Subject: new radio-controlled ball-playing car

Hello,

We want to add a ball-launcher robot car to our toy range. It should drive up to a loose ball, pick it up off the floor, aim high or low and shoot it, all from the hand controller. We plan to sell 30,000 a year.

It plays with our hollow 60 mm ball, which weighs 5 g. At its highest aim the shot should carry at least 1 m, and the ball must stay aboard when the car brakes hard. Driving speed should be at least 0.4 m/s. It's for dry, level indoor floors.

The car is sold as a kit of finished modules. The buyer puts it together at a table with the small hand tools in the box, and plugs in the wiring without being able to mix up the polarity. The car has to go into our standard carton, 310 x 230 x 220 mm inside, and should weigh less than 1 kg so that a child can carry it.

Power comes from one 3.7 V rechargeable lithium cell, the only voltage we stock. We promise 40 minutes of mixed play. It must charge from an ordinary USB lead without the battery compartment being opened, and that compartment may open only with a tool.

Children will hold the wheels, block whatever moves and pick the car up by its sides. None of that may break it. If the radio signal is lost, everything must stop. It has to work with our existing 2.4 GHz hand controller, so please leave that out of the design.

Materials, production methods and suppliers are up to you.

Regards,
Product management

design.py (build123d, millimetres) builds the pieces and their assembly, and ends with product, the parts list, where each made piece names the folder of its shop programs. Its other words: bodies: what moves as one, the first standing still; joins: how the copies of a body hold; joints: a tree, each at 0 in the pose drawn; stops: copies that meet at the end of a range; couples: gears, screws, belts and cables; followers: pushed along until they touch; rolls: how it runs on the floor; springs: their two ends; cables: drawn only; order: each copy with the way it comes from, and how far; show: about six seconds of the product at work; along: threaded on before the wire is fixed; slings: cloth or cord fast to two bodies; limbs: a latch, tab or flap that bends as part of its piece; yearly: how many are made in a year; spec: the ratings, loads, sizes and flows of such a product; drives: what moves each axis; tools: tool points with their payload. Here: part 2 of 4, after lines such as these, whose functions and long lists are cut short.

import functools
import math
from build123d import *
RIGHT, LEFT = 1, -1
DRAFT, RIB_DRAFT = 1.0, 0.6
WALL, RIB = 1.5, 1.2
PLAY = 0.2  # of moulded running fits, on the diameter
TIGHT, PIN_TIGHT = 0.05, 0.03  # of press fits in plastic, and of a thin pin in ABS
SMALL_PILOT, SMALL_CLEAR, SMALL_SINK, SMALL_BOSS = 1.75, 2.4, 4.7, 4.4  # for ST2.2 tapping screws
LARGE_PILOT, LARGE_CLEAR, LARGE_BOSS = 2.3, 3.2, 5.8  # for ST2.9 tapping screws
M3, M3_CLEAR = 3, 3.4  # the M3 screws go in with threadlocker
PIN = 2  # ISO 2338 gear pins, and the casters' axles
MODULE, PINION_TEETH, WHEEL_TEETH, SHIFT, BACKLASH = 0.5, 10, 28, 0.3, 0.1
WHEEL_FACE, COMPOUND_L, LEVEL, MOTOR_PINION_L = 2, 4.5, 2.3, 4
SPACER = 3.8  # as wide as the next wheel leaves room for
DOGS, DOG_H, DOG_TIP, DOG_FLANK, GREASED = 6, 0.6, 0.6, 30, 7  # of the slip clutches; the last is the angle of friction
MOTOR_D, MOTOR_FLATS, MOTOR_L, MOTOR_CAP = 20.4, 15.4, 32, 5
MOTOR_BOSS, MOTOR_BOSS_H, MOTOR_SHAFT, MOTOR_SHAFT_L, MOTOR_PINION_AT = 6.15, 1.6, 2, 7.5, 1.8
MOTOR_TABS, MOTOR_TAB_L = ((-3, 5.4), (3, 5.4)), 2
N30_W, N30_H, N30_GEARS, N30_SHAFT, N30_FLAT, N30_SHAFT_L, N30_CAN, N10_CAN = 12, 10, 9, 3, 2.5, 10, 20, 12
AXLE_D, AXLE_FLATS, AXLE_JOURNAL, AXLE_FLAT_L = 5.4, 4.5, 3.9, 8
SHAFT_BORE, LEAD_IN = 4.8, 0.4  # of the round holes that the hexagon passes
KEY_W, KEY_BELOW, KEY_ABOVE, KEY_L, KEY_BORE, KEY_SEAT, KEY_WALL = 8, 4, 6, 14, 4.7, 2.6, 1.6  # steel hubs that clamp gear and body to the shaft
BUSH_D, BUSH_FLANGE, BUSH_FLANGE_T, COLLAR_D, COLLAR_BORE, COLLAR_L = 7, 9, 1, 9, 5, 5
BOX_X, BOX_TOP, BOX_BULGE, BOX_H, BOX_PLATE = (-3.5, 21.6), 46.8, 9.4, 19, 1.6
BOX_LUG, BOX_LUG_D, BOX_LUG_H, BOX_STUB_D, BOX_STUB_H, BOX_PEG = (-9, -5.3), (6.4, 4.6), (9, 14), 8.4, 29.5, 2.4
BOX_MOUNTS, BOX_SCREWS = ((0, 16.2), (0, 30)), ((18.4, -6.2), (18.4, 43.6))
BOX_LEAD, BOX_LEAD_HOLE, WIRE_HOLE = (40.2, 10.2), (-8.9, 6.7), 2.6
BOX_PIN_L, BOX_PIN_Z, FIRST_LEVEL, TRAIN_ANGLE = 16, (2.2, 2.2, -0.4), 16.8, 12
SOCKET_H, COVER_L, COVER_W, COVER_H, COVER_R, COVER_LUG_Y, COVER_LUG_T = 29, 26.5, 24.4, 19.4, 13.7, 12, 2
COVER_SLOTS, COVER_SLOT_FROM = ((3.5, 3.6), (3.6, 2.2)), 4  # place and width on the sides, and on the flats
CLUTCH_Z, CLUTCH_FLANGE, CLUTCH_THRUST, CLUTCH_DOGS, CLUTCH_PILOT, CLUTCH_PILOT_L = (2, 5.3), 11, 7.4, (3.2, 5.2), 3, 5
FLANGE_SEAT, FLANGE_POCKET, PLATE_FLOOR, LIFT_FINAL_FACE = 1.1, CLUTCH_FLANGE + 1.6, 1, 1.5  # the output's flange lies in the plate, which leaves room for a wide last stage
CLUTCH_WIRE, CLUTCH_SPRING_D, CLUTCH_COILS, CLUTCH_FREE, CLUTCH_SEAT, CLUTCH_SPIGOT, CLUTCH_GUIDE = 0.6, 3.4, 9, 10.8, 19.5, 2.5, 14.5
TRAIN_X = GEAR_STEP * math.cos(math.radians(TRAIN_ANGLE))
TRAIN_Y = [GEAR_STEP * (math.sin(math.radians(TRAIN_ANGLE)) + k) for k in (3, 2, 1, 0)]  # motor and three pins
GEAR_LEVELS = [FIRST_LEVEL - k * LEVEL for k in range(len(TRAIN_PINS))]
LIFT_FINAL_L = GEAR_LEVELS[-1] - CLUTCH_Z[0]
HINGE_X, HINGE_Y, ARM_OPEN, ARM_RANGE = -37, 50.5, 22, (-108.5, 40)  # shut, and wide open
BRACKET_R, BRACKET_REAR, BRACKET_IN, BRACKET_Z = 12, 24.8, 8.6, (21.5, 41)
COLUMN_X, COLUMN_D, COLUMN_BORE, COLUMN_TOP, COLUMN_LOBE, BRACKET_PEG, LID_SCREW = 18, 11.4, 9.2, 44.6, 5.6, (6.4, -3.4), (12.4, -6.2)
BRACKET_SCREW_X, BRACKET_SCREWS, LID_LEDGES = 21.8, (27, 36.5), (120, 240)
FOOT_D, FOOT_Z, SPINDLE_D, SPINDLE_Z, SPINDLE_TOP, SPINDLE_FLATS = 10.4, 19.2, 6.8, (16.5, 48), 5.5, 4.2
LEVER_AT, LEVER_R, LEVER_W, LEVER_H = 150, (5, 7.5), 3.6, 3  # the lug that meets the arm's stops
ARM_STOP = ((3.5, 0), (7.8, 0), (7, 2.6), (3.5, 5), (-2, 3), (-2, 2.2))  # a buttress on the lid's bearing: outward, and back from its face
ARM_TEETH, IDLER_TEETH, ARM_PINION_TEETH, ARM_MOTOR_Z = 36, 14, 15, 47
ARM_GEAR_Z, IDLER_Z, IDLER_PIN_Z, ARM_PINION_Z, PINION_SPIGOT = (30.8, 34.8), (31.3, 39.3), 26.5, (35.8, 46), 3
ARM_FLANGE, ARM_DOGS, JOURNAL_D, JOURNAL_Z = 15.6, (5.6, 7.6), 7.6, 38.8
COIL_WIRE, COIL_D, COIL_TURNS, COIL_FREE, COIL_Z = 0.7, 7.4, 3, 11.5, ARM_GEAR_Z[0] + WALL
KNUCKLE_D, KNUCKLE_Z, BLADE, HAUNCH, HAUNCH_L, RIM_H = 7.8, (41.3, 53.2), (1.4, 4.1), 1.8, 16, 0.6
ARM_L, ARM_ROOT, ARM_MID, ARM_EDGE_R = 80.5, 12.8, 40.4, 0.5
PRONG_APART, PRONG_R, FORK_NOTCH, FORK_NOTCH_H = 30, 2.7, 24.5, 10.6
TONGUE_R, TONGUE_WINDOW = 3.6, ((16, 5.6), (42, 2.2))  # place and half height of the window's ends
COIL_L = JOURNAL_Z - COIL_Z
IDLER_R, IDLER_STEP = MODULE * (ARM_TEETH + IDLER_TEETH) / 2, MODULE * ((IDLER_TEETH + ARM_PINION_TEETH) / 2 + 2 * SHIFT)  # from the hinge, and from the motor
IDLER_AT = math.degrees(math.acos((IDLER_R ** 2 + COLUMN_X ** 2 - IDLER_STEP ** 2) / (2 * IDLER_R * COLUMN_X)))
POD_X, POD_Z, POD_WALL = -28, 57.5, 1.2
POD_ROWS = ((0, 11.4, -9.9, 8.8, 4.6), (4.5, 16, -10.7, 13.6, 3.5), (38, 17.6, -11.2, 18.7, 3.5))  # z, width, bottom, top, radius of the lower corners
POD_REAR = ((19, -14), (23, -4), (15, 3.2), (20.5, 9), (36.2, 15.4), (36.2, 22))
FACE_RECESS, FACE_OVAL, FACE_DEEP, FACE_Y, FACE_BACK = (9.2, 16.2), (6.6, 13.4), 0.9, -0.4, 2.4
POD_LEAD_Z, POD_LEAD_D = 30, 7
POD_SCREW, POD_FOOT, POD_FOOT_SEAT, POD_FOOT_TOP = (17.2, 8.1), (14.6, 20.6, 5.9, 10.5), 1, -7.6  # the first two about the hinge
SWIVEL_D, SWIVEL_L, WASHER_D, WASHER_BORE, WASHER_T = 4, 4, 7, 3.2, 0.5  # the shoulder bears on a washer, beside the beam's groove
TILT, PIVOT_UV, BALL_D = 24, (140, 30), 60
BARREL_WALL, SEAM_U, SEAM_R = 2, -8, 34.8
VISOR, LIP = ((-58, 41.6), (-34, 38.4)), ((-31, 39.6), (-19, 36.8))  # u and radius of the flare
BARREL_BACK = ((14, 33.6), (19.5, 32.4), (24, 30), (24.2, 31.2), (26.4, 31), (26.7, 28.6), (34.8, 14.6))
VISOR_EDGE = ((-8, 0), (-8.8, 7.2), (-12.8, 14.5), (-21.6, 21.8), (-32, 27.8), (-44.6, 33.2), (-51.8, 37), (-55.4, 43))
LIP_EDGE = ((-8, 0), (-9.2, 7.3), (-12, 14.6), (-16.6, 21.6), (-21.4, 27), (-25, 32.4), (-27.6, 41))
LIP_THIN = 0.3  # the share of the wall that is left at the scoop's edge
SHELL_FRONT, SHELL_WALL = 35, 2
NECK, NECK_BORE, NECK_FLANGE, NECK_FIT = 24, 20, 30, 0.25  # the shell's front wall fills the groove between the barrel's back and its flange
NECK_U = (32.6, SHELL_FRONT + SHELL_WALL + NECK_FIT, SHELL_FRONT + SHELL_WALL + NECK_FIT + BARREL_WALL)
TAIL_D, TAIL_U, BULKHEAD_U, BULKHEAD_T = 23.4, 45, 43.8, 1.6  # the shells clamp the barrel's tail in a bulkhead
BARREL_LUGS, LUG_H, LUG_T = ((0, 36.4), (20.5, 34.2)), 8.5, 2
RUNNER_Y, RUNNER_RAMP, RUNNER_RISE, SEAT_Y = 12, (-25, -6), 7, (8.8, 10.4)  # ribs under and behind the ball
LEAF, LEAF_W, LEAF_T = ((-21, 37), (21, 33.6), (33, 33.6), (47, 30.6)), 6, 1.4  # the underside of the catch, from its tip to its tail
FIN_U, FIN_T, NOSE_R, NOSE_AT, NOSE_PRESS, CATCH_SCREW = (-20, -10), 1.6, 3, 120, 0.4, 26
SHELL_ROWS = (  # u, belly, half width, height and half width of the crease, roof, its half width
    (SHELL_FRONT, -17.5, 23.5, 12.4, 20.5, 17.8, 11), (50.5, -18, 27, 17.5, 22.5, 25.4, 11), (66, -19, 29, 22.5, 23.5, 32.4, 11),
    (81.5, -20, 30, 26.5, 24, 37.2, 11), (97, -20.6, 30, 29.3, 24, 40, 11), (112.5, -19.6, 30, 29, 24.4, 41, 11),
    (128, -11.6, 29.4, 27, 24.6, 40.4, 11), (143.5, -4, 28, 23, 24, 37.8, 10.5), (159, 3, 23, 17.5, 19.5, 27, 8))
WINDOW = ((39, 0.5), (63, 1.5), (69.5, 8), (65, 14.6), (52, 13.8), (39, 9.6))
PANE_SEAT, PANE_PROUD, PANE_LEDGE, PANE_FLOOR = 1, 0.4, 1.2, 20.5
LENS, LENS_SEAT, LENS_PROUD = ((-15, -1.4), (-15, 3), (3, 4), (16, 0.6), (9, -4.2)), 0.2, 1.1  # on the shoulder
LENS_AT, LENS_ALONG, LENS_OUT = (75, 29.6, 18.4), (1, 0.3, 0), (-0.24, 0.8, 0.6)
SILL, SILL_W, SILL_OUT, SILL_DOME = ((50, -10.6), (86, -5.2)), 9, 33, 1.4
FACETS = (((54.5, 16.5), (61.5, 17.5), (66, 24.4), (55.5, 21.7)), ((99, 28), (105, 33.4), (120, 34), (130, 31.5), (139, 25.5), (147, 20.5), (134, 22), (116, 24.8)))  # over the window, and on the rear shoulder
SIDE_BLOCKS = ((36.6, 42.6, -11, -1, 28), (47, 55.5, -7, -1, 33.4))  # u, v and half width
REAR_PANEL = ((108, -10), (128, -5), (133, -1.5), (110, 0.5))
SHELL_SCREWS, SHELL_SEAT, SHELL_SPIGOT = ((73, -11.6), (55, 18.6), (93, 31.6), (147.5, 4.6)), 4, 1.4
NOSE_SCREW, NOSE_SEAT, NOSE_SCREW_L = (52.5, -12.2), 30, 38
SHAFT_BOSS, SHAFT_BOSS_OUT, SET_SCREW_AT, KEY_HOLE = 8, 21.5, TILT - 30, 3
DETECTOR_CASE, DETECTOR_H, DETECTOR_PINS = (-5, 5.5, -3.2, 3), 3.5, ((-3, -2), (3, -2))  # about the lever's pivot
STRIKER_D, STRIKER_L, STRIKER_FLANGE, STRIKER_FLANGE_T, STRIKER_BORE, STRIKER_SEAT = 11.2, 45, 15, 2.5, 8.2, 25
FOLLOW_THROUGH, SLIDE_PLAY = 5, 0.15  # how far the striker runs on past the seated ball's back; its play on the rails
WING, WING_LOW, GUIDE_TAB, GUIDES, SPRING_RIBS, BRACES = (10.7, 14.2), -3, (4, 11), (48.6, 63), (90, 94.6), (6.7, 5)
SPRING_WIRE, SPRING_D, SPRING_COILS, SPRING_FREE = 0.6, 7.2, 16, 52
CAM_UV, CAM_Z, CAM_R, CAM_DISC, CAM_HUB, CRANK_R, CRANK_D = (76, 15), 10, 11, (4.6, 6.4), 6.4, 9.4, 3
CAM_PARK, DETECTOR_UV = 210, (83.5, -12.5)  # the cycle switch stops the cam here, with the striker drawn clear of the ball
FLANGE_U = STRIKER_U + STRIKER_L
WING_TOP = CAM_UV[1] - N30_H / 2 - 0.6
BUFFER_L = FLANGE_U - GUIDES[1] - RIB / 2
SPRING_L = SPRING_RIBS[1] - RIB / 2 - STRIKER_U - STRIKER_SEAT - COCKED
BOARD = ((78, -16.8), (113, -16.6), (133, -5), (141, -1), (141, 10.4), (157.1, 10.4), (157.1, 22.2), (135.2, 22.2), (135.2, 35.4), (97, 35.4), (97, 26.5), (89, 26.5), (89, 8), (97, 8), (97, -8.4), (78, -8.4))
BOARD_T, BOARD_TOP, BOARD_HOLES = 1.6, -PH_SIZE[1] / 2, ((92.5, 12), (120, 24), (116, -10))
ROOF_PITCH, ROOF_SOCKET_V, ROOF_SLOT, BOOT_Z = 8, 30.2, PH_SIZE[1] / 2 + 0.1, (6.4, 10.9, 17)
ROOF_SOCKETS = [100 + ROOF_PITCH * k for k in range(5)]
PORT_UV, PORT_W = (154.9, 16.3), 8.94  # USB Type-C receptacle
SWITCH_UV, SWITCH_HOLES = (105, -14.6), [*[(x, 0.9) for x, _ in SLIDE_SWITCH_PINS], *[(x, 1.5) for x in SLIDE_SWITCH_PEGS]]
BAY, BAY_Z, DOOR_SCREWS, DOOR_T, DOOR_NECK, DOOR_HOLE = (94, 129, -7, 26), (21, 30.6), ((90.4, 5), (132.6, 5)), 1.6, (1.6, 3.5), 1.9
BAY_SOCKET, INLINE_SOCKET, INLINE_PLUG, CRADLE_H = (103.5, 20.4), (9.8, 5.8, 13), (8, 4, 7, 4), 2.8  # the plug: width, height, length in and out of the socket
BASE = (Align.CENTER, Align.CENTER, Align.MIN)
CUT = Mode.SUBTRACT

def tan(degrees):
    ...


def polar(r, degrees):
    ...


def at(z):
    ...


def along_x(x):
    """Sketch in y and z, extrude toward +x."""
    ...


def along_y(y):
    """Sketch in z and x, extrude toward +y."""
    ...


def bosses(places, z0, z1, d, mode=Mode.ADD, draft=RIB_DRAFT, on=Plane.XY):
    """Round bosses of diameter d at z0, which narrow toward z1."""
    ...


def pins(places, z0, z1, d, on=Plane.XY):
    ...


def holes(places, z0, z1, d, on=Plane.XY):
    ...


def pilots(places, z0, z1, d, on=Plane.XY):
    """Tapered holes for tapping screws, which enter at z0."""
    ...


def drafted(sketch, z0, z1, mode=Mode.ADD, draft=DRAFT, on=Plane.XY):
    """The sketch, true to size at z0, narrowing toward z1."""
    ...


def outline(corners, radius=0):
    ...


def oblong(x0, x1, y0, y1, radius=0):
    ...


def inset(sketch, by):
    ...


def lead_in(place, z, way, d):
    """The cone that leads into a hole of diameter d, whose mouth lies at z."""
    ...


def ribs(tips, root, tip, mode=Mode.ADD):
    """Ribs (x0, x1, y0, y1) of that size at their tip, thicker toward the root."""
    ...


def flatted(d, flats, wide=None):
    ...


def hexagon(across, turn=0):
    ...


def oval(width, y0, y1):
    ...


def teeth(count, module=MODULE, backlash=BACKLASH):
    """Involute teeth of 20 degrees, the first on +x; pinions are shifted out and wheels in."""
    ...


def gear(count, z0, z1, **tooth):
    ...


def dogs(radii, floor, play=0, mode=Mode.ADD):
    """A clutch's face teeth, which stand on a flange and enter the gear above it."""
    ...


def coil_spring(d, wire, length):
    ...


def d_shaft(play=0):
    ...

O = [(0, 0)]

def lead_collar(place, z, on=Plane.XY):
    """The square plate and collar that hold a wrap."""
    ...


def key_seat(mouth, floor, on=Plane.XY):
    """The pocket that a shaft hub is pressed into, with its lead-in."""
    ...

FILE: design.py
def box_outline():
    with BuildSketch() as sketch:
        with BuildLine():
            meet = (BOX_X[0], math.sqrt(BOX_BULGE ** 2 - BOX_X[0] ** 2))
            FilletPolyline((0, -BOX_BULGE), (BOX_X[1], -BOX_BULGE), (BOX_X[1], BOX_TOP), (BOX_X[0], BOX_TOP), meet, radius=WALL + 0.5)
            ThreePointArc(meet, (-BOX_BULGE, 0), (0, -BOX_BULGE))
        make_face()
        fillet(sketch.vertices().sort_by_distance(meet)[0], 1)
    return sketch.sketch


def cover_outline(less=0):
    return flatted(2 * (COVER_R - less), COVER_H - 2 * less, COVER_W - 2 * less)


BOX_MOTOR = (TRAIN_X, TRAIN_Y[0])
BOX_PINS = [(TRAIN_X, y) for y in TRAIN_Y[1:]]
COVER_LUGS = [(0, s * COVER_LUG_Y) for s in (-1, 1)]
BOX_FRONT = Plane((0, 0, 0), x_dir=(0, 0, 1), z_dir=(-1, 0, 0))


def make_lift_case():
    roof = BOX_H - WALL
    mx, my = BOX_MOTOR
    with BuildPart() as part:
        drafted(box_outline(), BOX_PLATE, BOX_H, draft=RIB_DRAFT)
        chamfer(part.faces().sort_by(Axis.Z)[-1].edges(), 0.4)
        bosses([BOX_LUG], BOX_PLATE, BOX_LUG_H[0], BOX_LUG_D[0])
        bosses([BOX_LUG], BOX_LUG_H[0], BOX_LUG_H[1], BOX_LUG_D[1])
        drafted(inset(box_outline(), WALL), BOX_PLATE, roof, CUT, RIB_DRAFT)
        bosses([BOX_LUG], BOX_PLATE, BOX_LUG_H[1] - WALL, BOX_PEG + 0.3, CUT)
        bosses(O, BOX_H, BOX_STUB_H, BOX_STUB_D)
        chamfer(part.faces().sort_by(Axis.Z)[-1].edges(), 0.5)
        bosses(O, roof, CLUTCH_GUIDE, AXLE_JOURNAL + 2 * RIB)
        bosses(O, CLUTCH_GUIDE, BOX_STUB_H - WALL, AXLE_JOURNAL, CUT)
        bosses(BOX_PINS[1:], BOX_H, BOX_H + 1, 4)
        bosses(BOX_PINS[1:], BOX_H + 1, BOX_H + 0.4, 2.2, CUT, 10)
        # the motor's socket
        drafted(Pos(mx, my) * cover_outline(0.2), BOX_H - 0.5, SOCKET_H, draft=RIB_DRAFT)
        lugs = [(mx + x, my + y) for x, y in COVER_LUGS]
        bosses(lugs, BOX_H, SOCKET_H, SMALL_BOSS + 1.2)
        drafted(Pos(mx, my) * cover_outline(WALL + 0.1), SOCKET_H, BOX_H, CUT, RIB_DRAFT)
        pilots(lugs, SOCKET_H, BOX_H + 1, SMALL_PILOT)
        holes([BOX_MOTOR], roof, BOX_H, MOTOR_BOSS + 0.15)
        holes([(mx + BOX_LEAD_HOLE[0], my + BOX_LEAD_HOLE[1])], roof, BOX_H, WIRE_HOLE)
        # bosses of pins and screws
        for place, level in zip(BOX_PINS, (GEAR_LEVELS[0], GEAR_LEVELS[1], GEAR_LEVELS[4])):
            bosses([place], roof, level + 0.1, SPACER + 0.2)
        for place, z in zip(BOX_PINS, BOX_PIN_Z):
            bosses([place], z + BOX_PIN_L + 0.1, BOX_PLATE, PIN + 0.1, CUT, -RIB_DRAFT)
        bosses(BOX_MOUNTS, roof, BOX_PLATE, LARGE_BOSS + 0.2)
        pilots(BOX_MOUNTS, BOX_PLATE, roof - 2, LARGE_PILOT)
        bosses(BOX_SCREWS, roof, BOX_PLATE, SMALL_BOSS + 0.4)
        pilots(BOX_SCREWS, BOX_PLATE, roof - 4, SMALL_PILOT)
        lead_collar(BOX_LEAD[::-1], -BOX_X[0], BOX_FRONT)
    return part.part


def make_lift_plate():
    with BuildPart() as part:
        extrude(box_outline(), amount=BOX_PLATE)
        pins([BOX_LUG], 0, BOX_PLATE, BOX_LUG_D[0])
        pins([BOX_LUG], BOX_PLATE, BOX_PLATE + 3, BOX_PEG)
        holes(O, BOX_PLATE, PLATE_FLOOR, FLANGE_POCKET)
        pins(O, 0, FLANGE_SEAT, CLUTCH_THRUST)
        bosses(BOX_PINS[-1:], 0, BOX_PIN_Z[-1] - PLATE_FLOOR, PIN + 2 * RIB)  # the last pin's seat, beside the post
        for place, level, length, z in zip(BOX_PINS, GEAR_LEVELS[2:], (COMPOUND_L, COMPOUND_L, LIFT_FINAL_L), BOX_PIN_Z):
            bosses([place], BOX_PLATE, level - length - 0.1, SPACER + 0.2)
            holes([place], z, level, PIN + 0.12)
        holes(O, 0, BOX_PLATE, AXLE_D + PLAY)
        holes(BOX_MOUNTS, 0, BOX_PLATE, LARGE_CLEAR)
        holes(BOX_SCREWS, 0, BOX_PLATE, SMALL_CLEAR)
    return part.part


def cover_slots():
    (side, side_w), (flat, flat_w) = COVER_SLOTS
    with BuildSketch() as sketch:
        with GridLocations(COVER_W, 2 * side, 2, 2):
            Rectangle(2 * WALL + 1.4, side_w)
        with GridLocations(2 * flat, COVER_H, 2, 2):
            Rectangle(flat_w, 2 * WALL + 1.4)
    return sketch.sketch


def make_motor_cover():
    back = BOX_H + MOTOR_L - SOCKET_H
    with BuildPart() as part:
        drafted(cover_outline(), 0, COVER_L, draft=RIB_DRAFT)
        for x, y in COVER_LUGS:
            drafted(oval(SMALL_BOSS + 1.2, min(y * 0.6, y * 1.23), max(y * 0.6, y * 1.23)), 0, COVER_LUG_T)
        drafted(oblong(COVER_W / 2 - 1, COVER_W / 2 + 1.4, -1.2, 1.2), 0, COVER_L, draft=RIB_DRAFT)
        drafted(cover_outline(WALL), 0, COVER_L - WALL, CUT, RIB_DRAFT)
        ribs([(-RIB / 2, RIB / 2, -COVER_H / 2 + 1, -5.5), (-RIB / 2, RIB / 2, 5.5, COVER_H / 2 - 1)], COVER_L - WALL, back + 0.05)  # they hold the motor down
        drafted(cover_slots(), COVER_L, COVER_SLOT_FROM, CUT, RIB_DRAFT)
        holes(COVER_LUGS, 0, COVER_LUG_T, SMALL_CLEAR)
    return part.part


# ---- Arms: the right-hand pieces, about the hinge, with +y outward

def bracket_outline():
    with BuildSketch() as sketch:
        with BuildLine():
            lean = math.degrees(math.atan2(BRACKET_R - BRACKET_IN, BRACKET_REAR))
            leave = polar(BRACKET_R, 270 + lean)
            FilletPolyline(leave, (BRACKET_REAR, -BRACKET_IN), (BRACKET_REAR, BRACKET_R), (0, BRACKET_R), radius=WALL + 0.5)
            ThreePointArc((0, BRACKET_R), (-BRACKET_R, 0), leave)
        make_face()
    return sketch.sketch


COLUMN, IDLER = [(COLUMN_X, 0)], [polar(IDLER_R, IDLER_AT)]
LID_TOP, FLANGE_Z, POD_SCREW_Z = BRACKET_Z[0] + WALL, ARM_GEAR_Z[0] - WALL, ARM_MOTOR_Z - 9.5


def pod_foot(play=0):
    x0, x1, y0, y1 = POD_FOOT
    return oblong(x0 - play, x1 + play, y0 - play, y1 + play, 0.8)


def bracket(side):
    low, top = BRACKET_Z
    roof = top - WALL
    with BuildPart() as part:
        drafted(bracket_outline(), low, top, draft=RIB_DRAFT)
        fillet(part.faces().sort_by(Axis.Z)[-1].edges(), 0.6)
        bosses(COLUMN, top, ARM_MOTOR_Z, COLUMN_D)
        drafted(oblong(0, COLUMN_X + COLUMN_D / 4, -COLUMN_D, COLUMN_D), COLUMN_TOP, ARM_MOTOR_Z, CUT, 0)  # the motor stands on what is left
        bosses(IDLER, top, COLUMN_TOP, COLUMN_LOBE)
        bosses([(BRACKET_PEG[0], side * BRACKET_PEG[1])], top, top + 3.4, 3)
        drafted(inset(bracket_outline(), WALL), low, roof, CUT, RIB_DRAFT)
        # the knuckle's bearing, the screws' bosses and the lid's ledges
        sleeve = ARM_GEAR_Z[1] + DOG_H + PLAY
        bosses(O, roof, sleeve, JOURNAL_D + 2 * WALL)
        bosses(O, sleeve, top, JOURNAL_D + 1.5 * PLAY, CUT)
        bosses([LID_SCREW], roof, LID_TOP, SMALL_BOSS + 2)
        pilots([LID_SCREW], LID_TOP, LID_TOP + 12, SMALL_PILOT)
        ribs([(BRACKET_SCREW_X - SMALL_BOSS / 2, BRACKET_REAR - 0.9, 4.8, BRACKET_R - 0.9)], roof, LID_TOP)
        holes([(z, BRACKET_SCREW_X) for z in BRACKET_SCREWS], 4, BRACKET_R, SMALL_PILOT, along_y(0))
        for angle in LID_LEDGES:
            drafted(Rot(0, 0, angle) * oblong(BRACKET_R - WALL - 0.9, BRACKET_R - 0.8, -0.8, 0.8), roof, LID_TOP, draft=RIB_DRAFT)
        drafted(pod_foot(0.5), roof, POD_SCREW_Z, draft=RIB_DRAFT)
        bosses(IDLER, POD_SCREW_Z, roof, MODULE * (IDLER_TEETH + 4), CUT)
        drafted(pod_foot(0.03), top, top - POD_FOOT_SEAT, CUT, 0)
        holes([POD_SCREW], POD_SCREW_Z, top, SMALL_CLEAR)
        bosses(COLUMN, COLUMN_TOP, roof, COLUMN_BORE, CUT, -RIB_DRAFT)
        holes(COLUMN, COLUMN_TOP, ARM_MOTOR_Z, COLUMN_BORE)
        holes(IDLER, roof, IDLER_PIN_Z + BOX_PIN_L + 0.2, PIN + 0.05)
        if side == LEFT:
            mirror(about=Plane.XZ, mode=Mode.REPLACE)
    return part.part


def bracket_lid(side):
    low = BRACKET_Z[0]
    with BuildPart() as part:
        drafted(inset(bracket_outline(), WALL + 0.1), low, LID_TOP, draft=RIB_DRAFT)
        bosses(O, low, FOOT_Z, FOOT_D)
        # the spindle's bearing, the arm's stops, and the posts of idler and pinion
        bosses(O, LID_TOP, FLANGE_Z - 0.1, 2 * LEVER_R[0] - 0.5)
        for end, way in zip(ARM_RANGE, (1, -1)):
            drafted(Rot(0, 0, LEVER_AT - end) * outline([(r, way * (LEVER_W / 2 + back)) for r, back in ARM_STOP]), FLANGE_Z - 0.3, LID_TOP, draft=-RIB_DRAFT)
        bosses(O, FLANGE_Z, FOOT_Z, SPINDLE_D + PLAY, CUT)
        bosses(IDLER, LID_TOP, IDLER_Z[0] - 0.1, PIN + 2 * RIB + 0.2)
        holes(IDLER, IDLER_PIN_Z, IDLER_Z[0], PIN - PIN_TIGHT)
        bosses(COLUMN, LID_TOP, ARM_PINION_Z[0] - 0.1, PINION_SPIGOT + 2 * RIB + 0.4)
        bosses(COLUMN, ARM_PINION_Z[0], LID_TOP + 4, PINION_SPIGOT + PLAY, CUT)
        holes([LID_SCREW], low, LID_TOP, SMALL_CLEAR)
        if side == LEFT:
            mirror(about=Plane.XZ, mode=Mode.REPLACE)
    return part.part


def make_right_bracket():
    return bracket(RIGHT)


def make_left_bracket():
    return bracket(LEFT)


def make_right_bracket_lid():
    return bracket_lid(RIGHT)


def make_left_bracket_lid():
    return bracket_lid(LEFT)


def make_arm_spindle():
    """The arm's gear drives it by the dogs on its flange; the lug that meets the stops lies along +x"""
    low, top = SPINDLE_Z
    with BuildPart() as part:
        bosses(O, FLANGE_Z, ARM_GEAR_Z[0], ARM_FLANGE)
        dogs(ARM_DOGS, ARM_GEAR_Z[0])
        drafted(oblong(*LEVER_R, -LEVER_W / 2, LEVER_W / 2), FLANGE_Z, FLANGE_Z - LEVER_H, draft=RIB_DRAFT)
        bosses(O, FLANGE_Z, low, SPINDLE_D)
        bosses(O, ARM_GEAR_Z[0], JOURNAL_Z, SPINDLE_TOP)
        drafted(flatted(SPINDLE_TOP - PLAY, SPINDLE_FLATS), JOURNAL_Z, top, draft=RIB_DRAFT)
        bosses(O, low, FLANGE_Z, 3.8, CUT)
        pilots(O, top, JOURNAL_Z, SMALL_PILOT)
    return part.part


def make_arm_gear():
    """It rides up the spindle's dogs when the arm is held or knocked"""
    with BuildPart() as part:
        gear(ARM_TEETH, *ARM_GEAR_Z)
        dogs(ARM_DOGS, ARM_GEAR_Z[0], 0.03, CUT)
        holes(O, COIL_Z, ARM_GEAR_Z[1], COIL_D + 2 * PLAY)
        holes(O, *ARM_GEAR_Z, SPINDLE_TOP + PLAY / 2)
    return part.part


def make_idler():
    with BuildPart() as part:
        gear(IDLER_TEETH, *IDLER_Z)
        holes(O, *IDLER_Z, PIN + PLAY)
    return part.part


def make_arm_pinion():
    """z runs down from the motor's face; its spigot runs in the bracket's lid."""
    end, first = [ARM_MOTOR_Z - z for z in ARM_PINION_Z]
    with BuildPart() as part:
        drafted(teeth(ARM_PINION_TEETH, MODULE, BACKLASH / 2), end, first, draft=RIB_DRAFT)
        bosses(O, end, end + PINION_SPIGOT, PINION_SPIGOT)
        drafted(d_shaft(PLAY), first, N30_SHAFT_L + 0.1, CUT, RIB_DRAFT)
    return part.part


def make_arm_spring():
    """It presses the arm's gear on its dogs"""
    return coil_spring(COIL_D, COIL_WIRE, COIL_L)


KNUCKLE_SEAT = SPINDLE_Z[1] + 2
ARM_TOP, ARM_LOW = KNUCKLE_Z[1], 2 * ARM_MID - KNUCKLE_Z[1]


def arm(blade, side):
    """x runs along the arm and y up; the blade lies outboard of the knuckle and thickens toward it."""
    r = KNUCKLE_D / 2
    with BuildPart() as part:
        drafted(blade, *BLADE, draft=0)
        chamfer(part.faces().sort_by(Axis.Z)[-1].edges(), ARM_EDGE_R)
        if side == RIGHT:  # the fork's rim
            drafted(blade - inset(blade, RIB) - oblong(-KNUCKLE_D, 0, 0, ARM_TOP), BLADE[0], BLADE[0] - RIM_H, draft=0)
        with BuildSketch(along_y(KNUCKLE_Z[0])):
            Circle(r)
            add(oblong(0, BLADE[0], -r, r))
            add(outline([(BLADE[0], 0), (BLADE[0] - HAUNCH, 0), (BLADE[0] - HAUNCH, r), (BLADE[0], HAUNCH_L)]))
        extrude(amount=KNUCKLE_Z[1] - KNUCKLE_Z[0])
        drafted(blade, -KNUCKLE_D, KNUCKLE_D, Mode.INTERSECT, 0)
        pins(O, KNUCKLE_Z[0], JOURNAL_Z, JOURNAL_D, along_y(0))
        socket = Rot(0, 0, 90 + LEVER_AT - 180 + ARM_OPEN) * flatted(SPINDLE_TOP - PLAY / 2, SPINDLE_FLATS + PLAY / 2)
        drafted(socket, JOURNAL_Z, SPINDLE_Z[1], CUT, RIB_DRAFT, along_y(0))
        holes(O, *KNUCKLE_Z, SMALL_CLEAR, along_y(0))
        bosses(O, KNUCKLE_Z[1] + 1, KNUCKLE_SEAT, SMALL_SINK, CUT, on=along_y(0))
        if side == LEFT:
            mirror(about=Plane.XY, mode=Mode.REPLACE)
    return part.part


ARM_HEEL = [(ARM_ROOT, ARM_LOW), (ARM_ROOT, KNUCKLE_Z[0]), (-KNUCKLE_D / 2, KNUCKLE_Z[0]), (-KNUCKLE_D / 2, ARM_TOP)]


def make_fork():
    tip = ARM_L - PRONG_R
    with BuildSketch() as blade:
        with BuildLine():
            Polyline(*ARM_HEEL)
            for s, root in ((1, ARM_HEEL[-1]), (-1, ARM_HEEL[0])):
                y = ARM_MID + s * PRONG_APART / 2
                Line(root, (tip, y + s * PRONG_R))
                ThreePointArc((tip, y + s * PRONG_R), (ARM_L, y), (tip, y - s * PRONG_R))
            inner = PRONG_APART / 2 - PRONG_R
            FilletPolyline((tip, ARM_MID + inner), (FORK_NOTCH, ARM_MID + FORK_NOTCH_H / 2), (FORK_NOTCH, ARM_MID - FORK_NOTCH_H / 2), (tip, ARM_MID - inner), radius=3)
        make_face()
    return arm(blade.sketch, RIGHT)


def make_tongue():
    tip = ARM_L - TONGUE_R
    (near, tall), (far, low) = TONGUE_WINDOW
    with BuildSketch() as blade:
        with BuildLine():
            Polyline((tip, ARM_MID - TONGUE_R), *ARM_HEEL, (5, ARM_TOP))
            Spline((5, ARM_TOP), (26, ARM_MID + 9), (48, ARM_MID + 5.8), (tip, ARM_MID + TONGUE_R), tangents=((1, 0), (1, 0)))
            ThreePointArc((tip, ARM_MID + TONGUE_R), (ARM_L, ARM_MID), (tip, ARM_MID - TONGUE_R))
        make_face()
        mid = ARM_MID - 1
        add(outline([(near, mid - tall), (far, mid - low), (far, mid + low), (near, mid + tall)], 1.6), mode=CUT)
    return arm(blade.sketch, LEFT)


def pod_section(width, low, top, corner):
    r = width / 2
    with BuildSketch() as sketch:
        with BuildLine():
            FilletPolyline((-r, top - r), (-r, low), (r, low), (r, top - r), radius=corner)
            ThreePointArc((r, top - r), (0, top), (-r, top - r))
        make_face()
    return sketch.sketch


def pod_body(wall):
    """The pod so far inside its outer face."""
    first, second, last = POD_ROWS
    share = FACE_BACK / second[0] * wall / POD_WALL
    front = [a + (b - a) * share for a, b in zip(first, second)]
    with BuildPart() as part:
        loft([at(z) * pod_section(w - 2 * wall * k, low + wall, top - wall * k, corner - wall) for (z, w, low, top, corner), k in ((front, 1.3), (second, 1.05), (last, 1))], ruled=True)
    return part.part


def pod_scoop():
    """What lies behind the pod's rear edge."""
    with BuildPart() as part:
        with BuildSketch(along_x(0)):
            with BuildLine():
                edge = [(y, z) for z, y in POD_REAR]
                FilletPolyline(*edge, radius=3)
                Polyline(edge[-1], (60, edge[-1][1]), (60, 80), (-60, 80), (-60, edge[0][1]), edge[0])
            make_face()
        extrude(amount=60, both=True)
    return part.part


POD_AXIS, POD_FLOOR = HINGE_X + COLUMN_X - POD_X, ARM_MOTOR_Z - POD_Z  # the motor's axis and face
POD_PLAN = Plane((0, -POD_Z, HINGE_X - POD_X), x_dir=(0, 0, 1), z_dir=(0, 1, 0))  # the bracket's x, y and z


def pod_window():
    """The opening that the motor goes up through; it holds the gearbox against turning"""
    drafted(oblong(COLUMN_X - N30_W / 2 - 0.05, COLUMN_X + N30_W / 2 + 0.05, -N30_H / 2 - 0.05, N30_H / 2 + 0.05), POD_Z + POD_FOOT_TOP + 1, ARM_MOTOR_Z - 1, Mode.ADD, -RIB_DRAFT, POD_PLAN)


def pod(side):
    back, flat = POD_FLOOR + N30_GEARS + N10_CAN + 0.1, N30_H / 2 + 0.1
    with BuildPart() as window:
        pod_window()
    with BuildPart() as room:
        add(pod_body(POD_WALL))
        for s in (-1, 1):  # ribs that hold the motor by its flats and its back
            ribs([(*sorted((s * flat, s * N30_W)), 1, 1 + RIB), (*sorted((s * 2.6, s * N30_W)), back, back + N30_W)], 0, POD_AXIS + 3.5, CUT)
    with BuildPart() as part:
        add(pod_body(0))
        drafted(pod_foot(), BRACKET_Z[1] - POD_FOOT_SEAT, POD_Z + POD_FOOT_TOP, draft=-RIB_DRAFT, on=POD_PLAN)
        pilots([POD_SCREW], BRACKET_Z[1] - POD_FOOT_SEAT, ARM_MOTOR_Z + 0.6, SMALL_PILOT, POD_PLAN)
        add([room.part, window.part, pod_scoop()], mode=CUT)
        drafted(oval(FACE_RECESS[0], FACE_Y - FACE_RECESS[1] / 2, FACE_Y + FACE_RECESS[1] / 2), 0, FACE_DEEP, CUT, 15)
        drafted(oval(FACE_OVAL[0], FACE_Y - FACE_OVAL[1] / 2, FACE_Y + FACE_OVAL[1] / 2), FACE_DEEP, FACE_DEEP / 3, draft=15)
        holes([(POD_LEAD_Z, 0)], 10, 25, POD_LEAD_D, along_y(0))
        if side == LEFT:
            mirror(about=Plane.YZ, mode=Mode.REPLACE)
    return part.part


def make_right_pod():
    return pod(RIGHT)


def make_left_pod():
    return pod(LEFT)


# ---- Barrel: x runs back along it, z away from the seam

def barrel_body(flare, wall):
    """The half barrel, so far inside its outer face; with a wall, the room runs on through the neck."""
    mouth, waist = [(u, r - wall * k) for (u, r), k in zip(flare, (LIP_THIN if flare == LIP else 1, 1))]
    a, b, c = [(u - wall * k, r - wall) for (u, r), k in zip(BARREL_BACK, (0, 0.25, 0.45))]
    (u0, r0), (u1, r1) = BARREL_BACK[-2:]
    bore = (NECK - wall * (NECK - NECK_BORE) / BARREL_WALL) / 2
    back = [(u0 - wall, r0 - wall), (u1 - wall, bore + 1 - wall / 2), (u1 - wall + 0.3, bore - 0.3), (TAIL_U + 1, bore - 0.3), (TAIL_U + 1, 0)] if wall else [*BARREL_BACK[3:], (u1 + NECK_FIT, bore - 0.5), (u1 + NECK_FIT, 0)]
    with BuildPart() as part:
        with BuildSketch():
            with BuildLine():
                ThreePointArc(mouth, waist, (SEAM_U, SEAM_R - wall))
                Line((SEAM_U, SEAM_R - wall), a)
                ThreePointArc(a, b, c)
                Polyline(c, *back, (mouth[0], 0), mouth)
            make_face()
        revolve(axis=Axis.X, revolution_arc=180)
    return part.part


def barrel_mouth(edge):
    """What lies before the mouth's edge."""
    with BuildPart() as part:
        with BuildSketch(Plane.XZ):
            with BuildLine():
                Spline(*edge)
                Polyline(edge[-1], (-120, edge[-1][1]), (-120, -1), (edge[0][0], -1), edge[0])
            make_face()
        extrude(amount=80, both=True)
    return part.part


LUGS = [(u, s * y) for u, y in BARREL_LUGS for s in (-1, 1)]

def barrel(flare, edge, upper):
    first, flange, last = NECK_U
    with BuildPart() as tail:
        drafted(oblong(flange + 1, TAIL_U, -NECK_FLANGE / 2, NECK_FLANGE / 2), 0, NECK_FLANGE / 2, draft=RIB_DRAFT)
        bosses(O, flange, TAIL_U, TAIL_D, Mode.INTERSECT, 0, along_x(0))
    with BuildPart() as inside:  # the ball's seat, and the runners that it rolls up
        seat = math.sqrt((BALL_D / 2) ** 2 - SEAT_Y[0] ** 2) + 0.02
        ribs([(seat, first + 1, *sorted((s * SEAT_Y[0], s * SEAT_Y[1]))) for s in (-1, 1)], BALL_D / 2, 0)
        if not upper:
            top = math.sqrt((BALL_D / 2) ** 2 - (RUNNER_Y - RIB / 2) ** 2) + 0.02
            for s in (-1, 1):
                with BuildSketch(Plane.XZ.offset(s * RUNNER_Y)):
                    add(outline([(RUNNER_RAMP[0], top + RUNNER_RISE), (RUNNER_RAMP[1], top), (12, top), (17, top + 2), (17, LIP[0][1]), (RUNNER_RAMP[0], LIP[0][1])]))
                extrude(amount=RIB / 2, both=True)
        add(barrel_body(flare, 0) - barrel_mouth(edge), mode=Mode.INTERSECT)
    with BuildPart() as part:
        add([barrel_body(flare, 0), tail.part])
        drafted(oblong(first, last - 0.5, -NECK / 2, NECK / 2), 0, NECK / 2, draft=RIB_DRAFT)
        drafted(oblong(flange, last, -NECK_FLANGE / 2, NECK_FLANGE / 2), 0, NECK_FLANGE / 2 - 1, draft=RIB_DRAFT)
        (u0, y0), (u1, y1) = BARREL_LUGS
        for s in (-1, 1):
            drafted(outline([(u0, s * (y0 - 3)), (u1, s * (y1 - 3)), (u1, s * (y1 - 0.6)), (u0, s * (y0 - 0.6))]), 0, 0.9)
        if upper:
            bosses(LUGS, 0, LUG_H, SMALL_BOSS + 0.4)
            ribs([(u - RIB / 2, u + RIB / 2, min(y, y * 0.85), max(y, y * 0.85)) for u, y in LUGS], 0, LUG_H)
            ribs([(BARREL_BACK[4][0] - 1, BARREL_BACK[4][0] + 4.5, y - RIB / 2, y + RIB / 2) for y in (-12, 12)], 0, 28.5)
            # the catch's seat between two cheeks
            root, level = LEAF[1]
            bosses([(CATCH_SCREW, 0)], 22, level, SMALL_BOSS + 0.8)
            ribs([(root, CATCH_SCREW - 1.5, -LEAF_W / 2 - RIB, LEAF_W / 2 + RIB)], 28, level + LEAF_T)
            drafted(oblong(root - 1, CATCH_SCREW, -LEAF_W / 2 - 0.05, LEAF_W / 2 + 0.05), level, level + LEAF_T, CUT, 0)
            pilots([(CATCH_SCREW, 0)], level, level - 5.7, SMALL_PILOT)
        else:
            bosses(LUGS, 0, LUG_T, SMALL_BOSS + 0.4)
            with BuildSketch(Plane.XZ):  # keel
                add(outline([(flare[1][0] - 3, flare[1][1] - 1), (flare[1][0] - 3, flare[1][1] + 0.5), (11, SEAM_R + 0.3), (13, SEAM_R - 2.5)]))
            extrude(amount=RIB, both=True)
        add(barrel_body(flare, BARREL_WALL), mode=CUT)
        add(barrel_mouth(edge), mode=CUT)
        add(inside.part)
        if upper:
            pilots(LUGS, 0, LUG_H - 1.5, SMALL_PILOT)
            drafted(oblong(FIN_U[0] - 1, FIN_U[1] + 0.6, -FIN_T / 2 - 0.3, FIN_T / 2 + 0.3), BALL_D / 2, SEAM_R + 3, CUT, 0)
        else:
            holes(LUGS, 0, LUG_T, SMALL_CLEAR)
            bosses(LUGS, 20, LUG_T, SMALL_SINK, CUT)
    return part.part


def make_upper_barrel():
    return barrel(VISOR, VISOR_EDGE, True)


def make_lower_barrel():
    return barrel(LIP, LIP_EDGE, False)


def make_ball_catch():
    """A leaf on the barrel's top. The nose of its fin presses the ball back on its seat, and lifts 5 mm to let it by, which takes 0.3 N."""
    (u0, v0), (u1, v1) = LEAF[:2]
    nose = polar(BALL_D / 2 + NOSE_R - NOSE_PRESS, NOSE_AT)
    with BuildPart() as fin:
        with BuildSketch(Plane.XZ):
            with BuildLine():
                CenterArc(nose, NOSE_R, 170, 175)
                Polyline(Vector(nose) + Vector(polar(NOSE_R, 170)), *[(u, v0 + (v1 - v0) * (u - u0) / (u1 - u0) + LEAF_T / 2) for u in FIN_U], Vector(nose) + Vector(polar(NOSE_R, 345)))
            make_face()
        extrude(amount=FIN_T, both=True)
        drafted(oblong(u0, 0, -FIN_T / 2, FIN_T / 2), v0 + LEAF_T, nose[1] - 2 * NOSE_R, Mode.INTERSECT, RIB_DRAFT)
    with BuildPart() as part:
        with BuildSketch(Plane.XZ):
            add(outline([*LEAF, *[(u, v + LEAF_T) for u, v in LEAF[::-1]]]))
        extrude(amount=LEAF_W / 2, both=True)
        add(fin.part)
        holes([(CATCH_SCREW, 0)], v1, v1 + LEAF_T, SMALL_CLEAR)
    return part.part


# ---- Shell: x is u, y is v, z runs from the seam to the side

def bulge(start, end, sagitta):
    """A curve that stands out to the left of its chord by the sagitta."""
    start, end = Vector(start), Vector(end)
    chord = end - start
    along, out = chord * (1 - (2 * sagitta / chord.length) ** 2) / 3, chord.rotate(Axis.Z, 90).normalized() * sagitta * 4 / 3
    Bezier(start, start + along + out, end - along + out, end)


def shell_section(row, wall):
    u, belly, wide, crease, waist, roof, ridge = row
    belly, wide, crease, waist, roof, ridge = belly + wall, wide - wall, crease - 0.5 * wall, waist - wall, roof - wall, ridge - 0.4 * wall
    bilge, lean = 7 - wall, tan(2)
    keel, turn = (belly + lean * (wide - bilge), wide - bilge), (belly + bilge + lean * wide, wide)
    shoulder, brow = (crease, waist), (roof - tan(6) * ridge, ridge)
    low = -1 if wall > 0 else 0
    with BuildSketch(Plane((u, 0, 0), x_dir=(0, 1, 0), z_dir=(1, 0, 0))) as sketch:
        with BuildLine():
            Polyline(brow, (roof - low * tan(6), low), (belly + low * lean, low), keel)
            bulge(keel, turn, 0.27 * bilge)
            bulge(turn, shoulder, 0.04 * math.dist(turn, shoulder))
            bulge(shoulder, brow, 0.05 * math.dist(shoulder, brow))
        make_face()
    return sketch.sketch


@functools.cache
def shell_body(wall):
    """The half shell so far inside its outer face."""
    first, last = SHELL_ROWS[0][0] + wall, SHELL_ROWS[-1][0] - wall
    steep = (1.06, 1.05, 1.03, 1.02, 1, 1.03, 1.1, 1.1, 1.15)
    with BuildPart() as part:
        loft([shell_section(row, wall * k) for row, k in zip(SHELL_ROWS, steep)])
        with BuildSketch(Plane.XZ):
            add(outline([(first + 0.05, -2), (first + 0.45, 36), (last - 6, 36), (last - 1.5, 12), (last - 0.1, -2)]))
        extrude(amount=60, both=True, mode=Mode.INTERSECT)
    return part.part


def window_outline(less):
    return inset(outline(WINDOW, 4.5), less) if less else outline(WINDOW, 4.5)


def window_opening(mode):
    drafted(window_outline(PANE_LEDGE - 0.3), SHELL_TOP, PANE_FLOOR, mode, RIB_DRAFT)


def lens_plane(side):
    flip = lambda x, y, z: (x, y, -side * z)
    return Plane(flip(*LENS_AT), flip(*LENS_ALONG), flip(*LENS_OUT))


def side_pads(side):
    """The raised sill, blocks and panel of the side: outline and height."""
    with BuildSketch() as sill:
        SlotCenterPoint([(a + b) / 2 for a, b in zip(*SILL)], SILL[1], SILL_W)
    pads = [(sill.sketch, SILL_OUT), *[(oblong(*size, 0.8), out) for *size, out in SIDE_BLOCKS]]
    return pads + [(outline(REAR_PANEL, 1.5), 31.2)] * (side == LEFT)


def pad_pockets(wall):
    """The hollows behind the sill and the larger block"""
    (sill, out), (u0, u1, v0, v1, top) = side_pads(RIGHT)[0], SIDE_BLOCKS[1]
    drafted(inset(sill, wall), 15, out - wall)
    drafted(oblong(u0 + wall - 0.4, u1 - wall + 0.4, v0 - 2, v1 - wall + 0.4), 15, top - wall)


def bay_outline(more=0):
    u0, u1, v0, v1 = BAY
    return oblong(u0 - more, u1 + more, v0 - more, v1 + more, 2 + more)


SLEEVE = (CAM_UV[0] - N30_W / 2 - 0.05, CAM_UV[0] + N30_W / 2 + 0.05, CAM_UV[1] - N30_H / 2 - 0.05, CAM_UV[1] + N30_H / 2 + 0.05)
N30_BACK = N30_GEARS + N30_CAN - CAM_Z
BODY_KEY = Plane((*PIVOT_UV, 0), x_dir=(*polar(1, SET_SCREW_AT - 90), 0), z_dir=(0, 0, 1))
KEY_MOUTH = KEY_L / 2 - KEY_SEAT
SHELL_TOP = 36


def shell_notches():
    """The openings across the seam: barrel, roof plugs, switch, charging port and the hub's set screw."""
    (su, sv), (pu, pv), (tail, low), (_, high) = SWITCH_UV, PORT_UV, *BOARD[5:7]
    with BuildPart() as part:
        drafted(oblong(SHELL_FRONT - 1, SHELL_FRONT + 3.4, -NECK / 2 - 0.12, NECK / 2 + 0.12), -1, NECK / 2 - 0.02, draft=RIB_DRAFT)
        drafted(oblong(ROOF_SOCKETS[0] - ROOF_PITCH / 2, ROOF_SOCKETS[-1] + ROOF_PITCH / 2, 33, 44), -1, ROOF_SLOT)
        drafted(oblong(su - 2.6, su + 2.6, sv - 8, sv - 1), -1, 1.4)
        drafted(oblong(pu, pu + 6, pv - PORT_W / 2 - 0.25, pv + PORT_W / 2 + 0.25), -1, 0.1 - BOARD_TOP)
        drafted(oblong(pu, tail + 0.2, low - 0.2, high + 0.2), -1, BOARD_T - BOARD_TOP + 0.1, draft=RIB_DRAFT)
        pins(O, KEY_ABOVE, 22, KEY_HOLE, Plane(BODY_KEY.origin, z_dir=BODY_KEY.y_dir))
    return part.part


def shell_inside(side):
    """Ribs and bosses of the barrel, the launcher, the shaft, the board and the screws"""
    top, rail = SHELL_TOP, STRIKER_FLANGE / 2 + SLIDE_PLAY
    nu, nv = NOSE_SCREW
    with BuildPart() as part:
        ribs([(BULKHEAD_U - BULKHEAD_T / 2, BULKHEAD_U + BULKHEAD_T / 2, -top, top)], top, 0)
        holes(O, BULKHEAD_U - 2, BULKHEAD_U + 2, TAIL_D - TIGHT, along_x(0))
        ribs([(u - RIB / 2, u + RIB / 2, -8, 8) for u in GUIDES] + [(u - RIB / 2, u + RIB / 2, -6, 6) for u in SPRING_RIBS], top, 0)
        # walls that box in the guides, which take the striker's blow, and the spring's seat
        ribs([(*ends, s * v - RIB / 2, s * v + RIB / 2) for ends, v in zip((GUIDES, SPRING_RIBS), BRACES) for s in (-1, 1)], top, 0)
        for u in GUIDES:
            holes(O, u - 2, u + 2, STRIKER_D - 2 * (FLANGE_U - u) * tan(RIB_DRAFT) + PLAY, along_x(0))
        holes(O, SPRING_RIBS[0] - 2, SPRING_RIBS[0] + 1.5, SPRING_D + 0.5, along_x(0))
        # the flange slides between rails of both shells, which also guide its tab and its wing
        edges = [(WING_LOW, -1)] if side == LEFT else [(s * GUIDE_TAB[0] / 2, s) for s in (-1, 1)]
        ribs([(FLANGE_U - 3, SPRING_RIBS[0], *sorted((v + s * SLIDE_PLAY, v + s * (SLIDE_PLAY + RIB)))) for v, s in edges], top, rail)
        drafted(oblong(-KEY_W - 2, KEY_W / 2 + KEY_WALL, -KEY_BELOW - KEY_WALL, KEY_ABOVE + KEY_WALL, KEY_WALL), KEY_MOUTH, top, draft=-RIB_DRAFT, on=BODY_KEY)
        bosses([NOSE_SCREW], top, 0, LARGE_BOSS + 0.4)
        ribs([(nu - RIB / 2, nu + RIB / 2, -top, -BRACES[0])], top, 0)
        if side == LEFT:
            bosses(SHELL_SCREWS, top, 0, SMALL_BOSS + 0.5)
            bosses([NOSE_SCREW], top, NOSE_SEAT - SHELL_WALL, LARGE_BOSS + 3.4)
            bosses([CAM_UV], top, CAM_Z + CAM_DISC[1] + 0.2, CAM_HUB + 3.2)
            bosses([CAM_UV], CAM_Z, top, CAM_HUB + 0.45, CUT)
        else:
            bosses(SHELL_SCREWS, top, 0, SMALL_SINK + 2.9)
            drafted(bay_outline(WALL + 0.3), top, BAY_Z[0] - WALL, draft=RIB_DRAFT)
            bosses(DOOR_SCREWS, top, BAY_Z[0] - 1, SMALL_BOSS + 0.4)
            bosses(BOARD_HOLES, top, BOARD_T - BOARD_TOP, SMALL_BOSS + 0.6)
    return part.part


def bay_fittings():
    """The cradle of the cell's socket, and the opening that its pigtail comes through"""
    (u, v), (wide, high, long), floor = BAY_SOCKET, INLINE_SOCKET, BAY_Z[0]
    drafted(oblong(u + 3, u + long - 3, v - wide / 2 - RIB, BAY[3] + 0.5), floor, floor + CRADLE_H)
    drafted(oblong(u, u + long, v - wide / 2 + TIGHT, v + wide / 2 - TIGHT), floor, floor + CRADLE_H, CUT, 0)
    drafted(oblong(BAY[0] + 1, BAY[0] + 1.4 + high, v - wide / 2 - 0.2, v + wide / 2 + 0.2, 0.5), floor, floor - WALL, CUT, 0)


def motor_sleeve():
    """It reaches across the seam and holds the N30 by its flats"""
    u0, u1, v0, v1 = SLEEVE
    tip = 1 - CAM_Z
    with BuildPart() as part:
        ribs([(u0 - RIB - 0.3, u1 + RIB + 0.3, v0 - RIB - 0.3, v1 + RIB + 0.3)], SHELL_TOP, tip)
        drafted(oblong(u0 - 0.3, u1 + 0.3, v0 - 0.3, v1 + 0.3), tip, N30_BACK, CUT, RIB_DRAFT)
        drafted(oblong(u0 - 0.1, u1 + 0.1, v0 + 2, v1 - 2), N30_BACK, SHELL_TOP, CUT, RIB_DRAFT)
        drafted(oblong(u1 - 1, u1 + 3, CAM_UV[1] - 2.2, CAM_UV[1] + 2.2), tip, SHELL_TOP, CUT, RIB_DRAFT)
    return part.part


def shell_facets():
    with BuildPart() as part:
        for corners in FACETS:
            drafted(outline(corners, 0.6), 10, SHELL_TOP, draft=RIB_DRAFT)
        add(shell_body(-PANE_PROUD), mode=Mode.INTERSECT)
    return part.part


def shell(side):
    with BuildPart() as room:
        add(shell_body(SHELL_WALL))
        pad_pockets(SHELL_WALL)
        add(shell_inside(side), mode=CUT)
        if side == RIGHT:
            add(motor_sleeve(), mode=CUT)
    with BuildPart() as dome:
        r = ((SILL_W / 2 - 0.5) ** 2 + SILL_DOME ** 2) / (2 * SILL_DOME)
        with Locations((*SILL[1], SILL_OUT + SILL_DOME - r)):
            Sphere(r)
        split(bisect_by=at(SILL_OUT))
    with BuildPart() as part:
        add([shell_body(0), shell_facets()])
        for sketch, out in side_pads(side):
            drafted(sketch, 18, out)
        add(dome.part)
        bosses([PIVOT_UV], 8, SHAFT_BOSS_OUT, SHAFT_BOSS)
        if side == RIGHT:
            drafted(bay_outline(WALL + 0.2), 18, BAY_Z[1], draft=RIB_DRAFT)
            bosses(DOOR_SCREWS, 22, BAY_Z[1], SMALL_BOSS + 1.2)
        else:
            bosses([NOSE_SCREW], 20, NOSE_SEAT, LARGE_BOSS + 1)
        add(room.part, mode=CUT)
        add(shell_notches(), mode=CUT)
        add([window_room(0), lens_room(0)], mode=CUT)
        window_opening(CUT)
        key_seat(KEY_MOUTH, KEY_L / 2, BODY_KEY)
        bosses([PIVOT_UV], SHAFT_BOSS_OUT, KEY_L / 2, SHAFT_BORE, CUT, -RIB_DRAFT)
        lead_in(PIVOT_UV, SHAFT_BOSS_OUT, -1, SHAFT_BORE)
        if side == LEFT:
            pins(SHELL_SCREWS, 0, -SHELL_SPIGOT, SMALL_BOSS - 0.4)
            pilots(SHELL_SCREWS, -SHELL_SPIGOT, 11, SMALL_PILOT)
            bosses([NOSE_SCREW], NOSE_SEAT, 0, LARGE_CLEAR - 0.1, CUT, -RIB_DRAFT)
            bosses([NOSE_SCREW], SHELL_TOP, NOSE_SEAT, LARGE_BOSS + 1.2, CUT)
        else:
            with BuildPart(mode=Mode.PRIVATE) as nose:
                add(motor_sleeve())
                split(bisect_by=Plane.XY, keep=Keep.BOTTOM)
            add(nose.part)
            holes(SHELL_SCREWS, 0, SHELL_SPIGOT + 0.1, SMALL_BOSS - 0.3)
            holes(SHELL_SCREWS, 0, SHELL_SEAT, SMALL_CLEAR)
            bosses(SHELL_SCREWS, SHELL_TOP, SHELL_SEAT, SMALL_SINK + 0.5, CUT)
            pilots([NOSE_SCREW], 0, 14, LARGE_PILOT)
            drafted(bay_outline(), BAY_Z[1], BAY_Z[0], CUT, RIB_DRAFT)
            bay_fittings()
            pilots(DOOR_SCREWS, BAY_Z[1], BAY_Z[0] + 0.8, SMALL_PILOT)
            pilots(BOARD_HOLES, BOARD_T - BOARD_TOP, BAY_Z[0] - 6, SMALL_PILOT)
            mirror(about=Plane.XY, mode=Mode.REPLACE)
    return part.part


def window_room(less):
    with BuildPart() as part:
        drafted(window_outline(less), 6, SHELL_TOP, draft=0)
        add(shell_body(PANE_SEAT), mode=CUT)
    return part.part


def lens_room(less):
    with BuildPart() as part:
        drafted(inset(outline(LENS, 1.5), less + 0.1), -5, 5, draft=0, on=lens_plane(LEFT))
        add(shell_body(LENS_SEAT), mode=CUT)
    return part.part


def window(side):
    with BuildPart() as part:
        add(window_room(0.1))
        add(shell_body(-PANE_PROUD), mode=Mode.INTERSECT)
        if side == RIGHT:
            mirror(about=Plane.XY, mode=Mode.REPLACE)
    return part.part


def lens(side):
    """z points out of the shell's shoulder."""
    back = lens_plane(LEFT).location.inverse()
    with BuildPart() as part:
        add(back * lens_room(0.1))
        add(back * shell_body(-LENS_PROUD), mode=Mode.INTERSECT)
        if side == RIGHT:
            mirror(about=Plane.XZ, mode=Mode.REPLACE)
    return part.part


def make_left_shell():
    return shell(LEFT)


def make_right_shell():
    return shell(RIGHT)


def make_left_window():
    return window(LEFT)


def make_right_window():
    return window(RIGHT)


def make_left_lens():
    return lens(LEFT)


def make_right_lens():
    return lens(RIGHT)


def make_battery_door():
    u0, u1, v0, v1 = BAY
    with BuildPart() as part:
        with BuildSketch():
            add(bay_outline(WALL))
            SlotCenterPoint([(a + b) / 2 for a, b in zip(*DOOR_SCREWS)], DOOR_SCREWS[1], SMALL_BOSS + 1.2)
        extrude(amount=-DOOR_T)
        drafted(bay_outline(-0.2), 0, 1.2)
        drafted(bay_outline(-0.2 - RIB), 1.2, 0, CUT)
        holes(DOOR_SCREWS, 0, -DOOR_T, DOOR_HOLE)  # the screws cut their way through once, and then stay in it by their necks
    return part.part


# ---- Launcher

def make_striker():
    """z runs back from its face, x up and y to the left."""
    with BuildPart() as part:
        bosses(O, STRIKER_L, 0, STRIKER_D)
        chamfer(part.faces().sort_by(Axis.Z)[0].edges(), 0.8)
        with BuildSketch(at(STRIKER_L)):
            RectangleRounded(STRIKER_FLANGE, STRIKER_FLANGE, 1.5)
            add(outline([(WING_LOW, 0), (WING_LOW, WING[1]), (WING_TOP, WING[1]), (WING_TOP, WING[0]), (5, WING[0] - 1), (5, 0)]))
            add(oblong(-GUIDE_TAB[0] / 2, GUIDE_TAB[0] / 2, -GUIDE_TAB[1], 0))
        extrude(amount=STRIKER_FLANGE_T)
        bosses(O, STRIKER_L + STRIKER_FLANGE_T, STRIKER_SEAT, STRIKER_BORE, CUT)
        bosses(O, STRIKER_SEAT, 2.5, SPRING_D - 1.8, CUT)
    return part.part


def make_buffer():
    with BuildPart() as part:
        bosses(O, 0, BUFFER_L, STRIKER_FLANGE)
        bosses(O, 0, BUFFER_L, STRIKER_D - 0.15, CUT)
    return part.part


def make_launch_spring():
    return coil_spring(SPRING_D, SPRING_WIRE, SPRING_L)


def make_cam():
    """Its pin draws the striker back and slips off."""
    near, far = CAM_DISC
    with BuildPart() as part:
        pins(O, near, far, 2 * CAM_R)
        bosses(O, near, 1, CAM_HUB)
        bosses(O, far, N30_SHAFT_L, CAM_HUB)
        bosses([(0, CRANK_R)], near, 0.9, CRANK_D)
        drafted(d_shaft(0.2), 1, N30_SHAFT_L, CUT, RIB_DRAFT)
    return part.part


def make_receiver():
    with BuildPart() as part:
        extrude(outline(BOARD, 1), amount=BOARD_T)
        holes(BOARD_HOLES, 0, BOARD_T, SMALL_CLEAR)
        for x, d in SWITCH_HOLES:
            holes([(SWITCH_UV[0] + x, SWITCH_UV[1])], 0, BOARD_T, d)
        holes([(DETECTOR_UV[0] + x, DETECTOR_UV[1] + y) for x, y in DETECTOR_PINS], 0, BOARD_T, SWITCH_HOLES[0][1])
    return part.part


# ---- Bought parts

def screw(d, length, head, high, point):
    with BuildPart() as part:
        with BuildSketch(Plane.XZ):
            with BuildLine():
                Polyline((head * 0.3, high), (0, high), (0, -length), (d * (0.1 if point else 0.38), -length), (d / 2, -length + d * (0.8 if point else 0.12)), (d / 2, 0), (head / 2, 0), (head / 2, high * (0.5 if point else 0.2)))
                SagittaArc((head / 2, high * (0.5 if point else 0.2)), (head * 0.3, high), -0.12)
            make_face()
        revolve(axis=Axis.Z)
        with BuildSketch(at(high)):
            if point:
                Rectangle(head * 0.5, d * 0.2)
                Rectangle(d * 0.2, head * 0.5)
            else:
                add(hexagon(2))
        extrude(amount=-high * 0.6, mode=CUT)
    return part.part


def make_small_screw(length):
    return screw(2.2, length, 4.2, 1.8, True)


def make_large_screw(length):
    return screw(2.9, length, 5.5, 2.4, True)


def make_door_screw():
    with BuildPart() as part:
        add(make_small_screw(9.5))
        holes(O, 0, -DOOR_NECK[1], SMALL_CLEAR)
        pins(O, 0, -DOOR_NECK[1], DOOR_NECK[0])
    return part.part


def make_washer():
    with BuildPart() as part:
        pins(O, 0, WASHER_T, WASHER_D)
        holes(O, 0, WASHER_T, WASHER_BORE)
    return part.part


def make_button_screw(length):
    return screw(M3, length, 5.7, 1.65, False)


def make_swivel_screw():
    with BuildPart() as part:
        pins(O, 0, -1.5, 2.2)
        pins(O, -1.5, -7, M3)
        pins(O, 0, SWIVEL_L, SWIVEL_D)
        pins(O, SWIVEL_L, SWIVEL_L + 3, 7)
        drafted(hexagon(2), SWIVEL_L + 3, SWIVEL_L + 1.5, CUT, 0)
    return part.part


def make_set_screw():
    with BuildPart() as part:
        pins(O, 0, -3, M3)
        drafted(hexagon(1.5), 0, -1.5, CUT, 0)
    return part.part


def make_collar():
    with BuildPart() as part:
        pins(O, -COLLAR_L / 2, COLLAR_L / 2, COLLAR_D)
        chamfer(part.edges().filter_by(GeomType.CIRCLE), 0.3)
        holes(O, -COLLAR_L, COLLAR_L, COLLAR_BORE)
        holes(O, 0, COLLAR_D, M3, along_y(0))
    return part.part


def make_pin(length):
    with BuildPart() as part:
        pins(O, 0, length, PIN)
        chamfer(part.edges().filter_by(GeomType.CIRCLE), 0.2)
    return part.part


def make_motor():
    with BuildPart() as part:
        drafted(flatted(MOTOR_D, MOTOR_FLATS), 0, -MOTOR_L, draft=0)
        pins(O, 0, MOTOR_BOSS_H, MOTOR_BOSS)
        pins(O, -MOTOR_L, -MOTOR_L - 2.2, 7)
        with Locations(*[(x, y, -MOTOR_L - MOTOR_TAB_L) for x, y in MOTOR_TABS]):
            Box(1.8, 0.4, MOTOR_TAB_L, align=BASE)
        holes(O, MOTOR_BOSS_H, -MOTOR_L + MOTOR_CAP, MOTOR_SHAFT + 0.06)
    return part.part


def make_motor_shaft():
    with BuildPart() as part:
        pins(O, -MOTOR_L + MOTOR_CAP + 0.1, MOTOR_SHAFT_L, MOTOR_SHAFT)
    return part.part


N30_TABS = ((-4, 0), (4, 0))


def make_gear_motor(can):
    end = -N30_GEARS - can
    with BuildPart() as part:
        drafted(oblong(-N30_W / 2, N30_W / 2, -N30_H / 2, N30_H / 2, 0.6), 0, -N30_GEARS, draft=0)
        drafted(flatted(N30_W, N30_H), -N30_GEARS, end, draft=0)
        chamfer(part.faces().sort_by(Axis.Z)[0].edges(), 0.6)
        pins(O, 0, 0.8, 4)
        with Locations(*[(x, y, end - 1.5) for x, y in N30_TABS]):
            Box(0.4, 1.8, 1.5, align=BASE)
        holes(O, 1, -4.6, N30_SHAFT + 0.06)
    return part.part


def make_gear_motor_shaft():
    with BuildPart() as part:
        pins(O, -4.5, N30_SHAFT_L, N30_SHAFT)
        drafted(oblong(-2, 2, N30_FLAT - N30_SHAFT / 2, 2), 1, N30_SHAFT_L, CUT, 0)
    return part.part
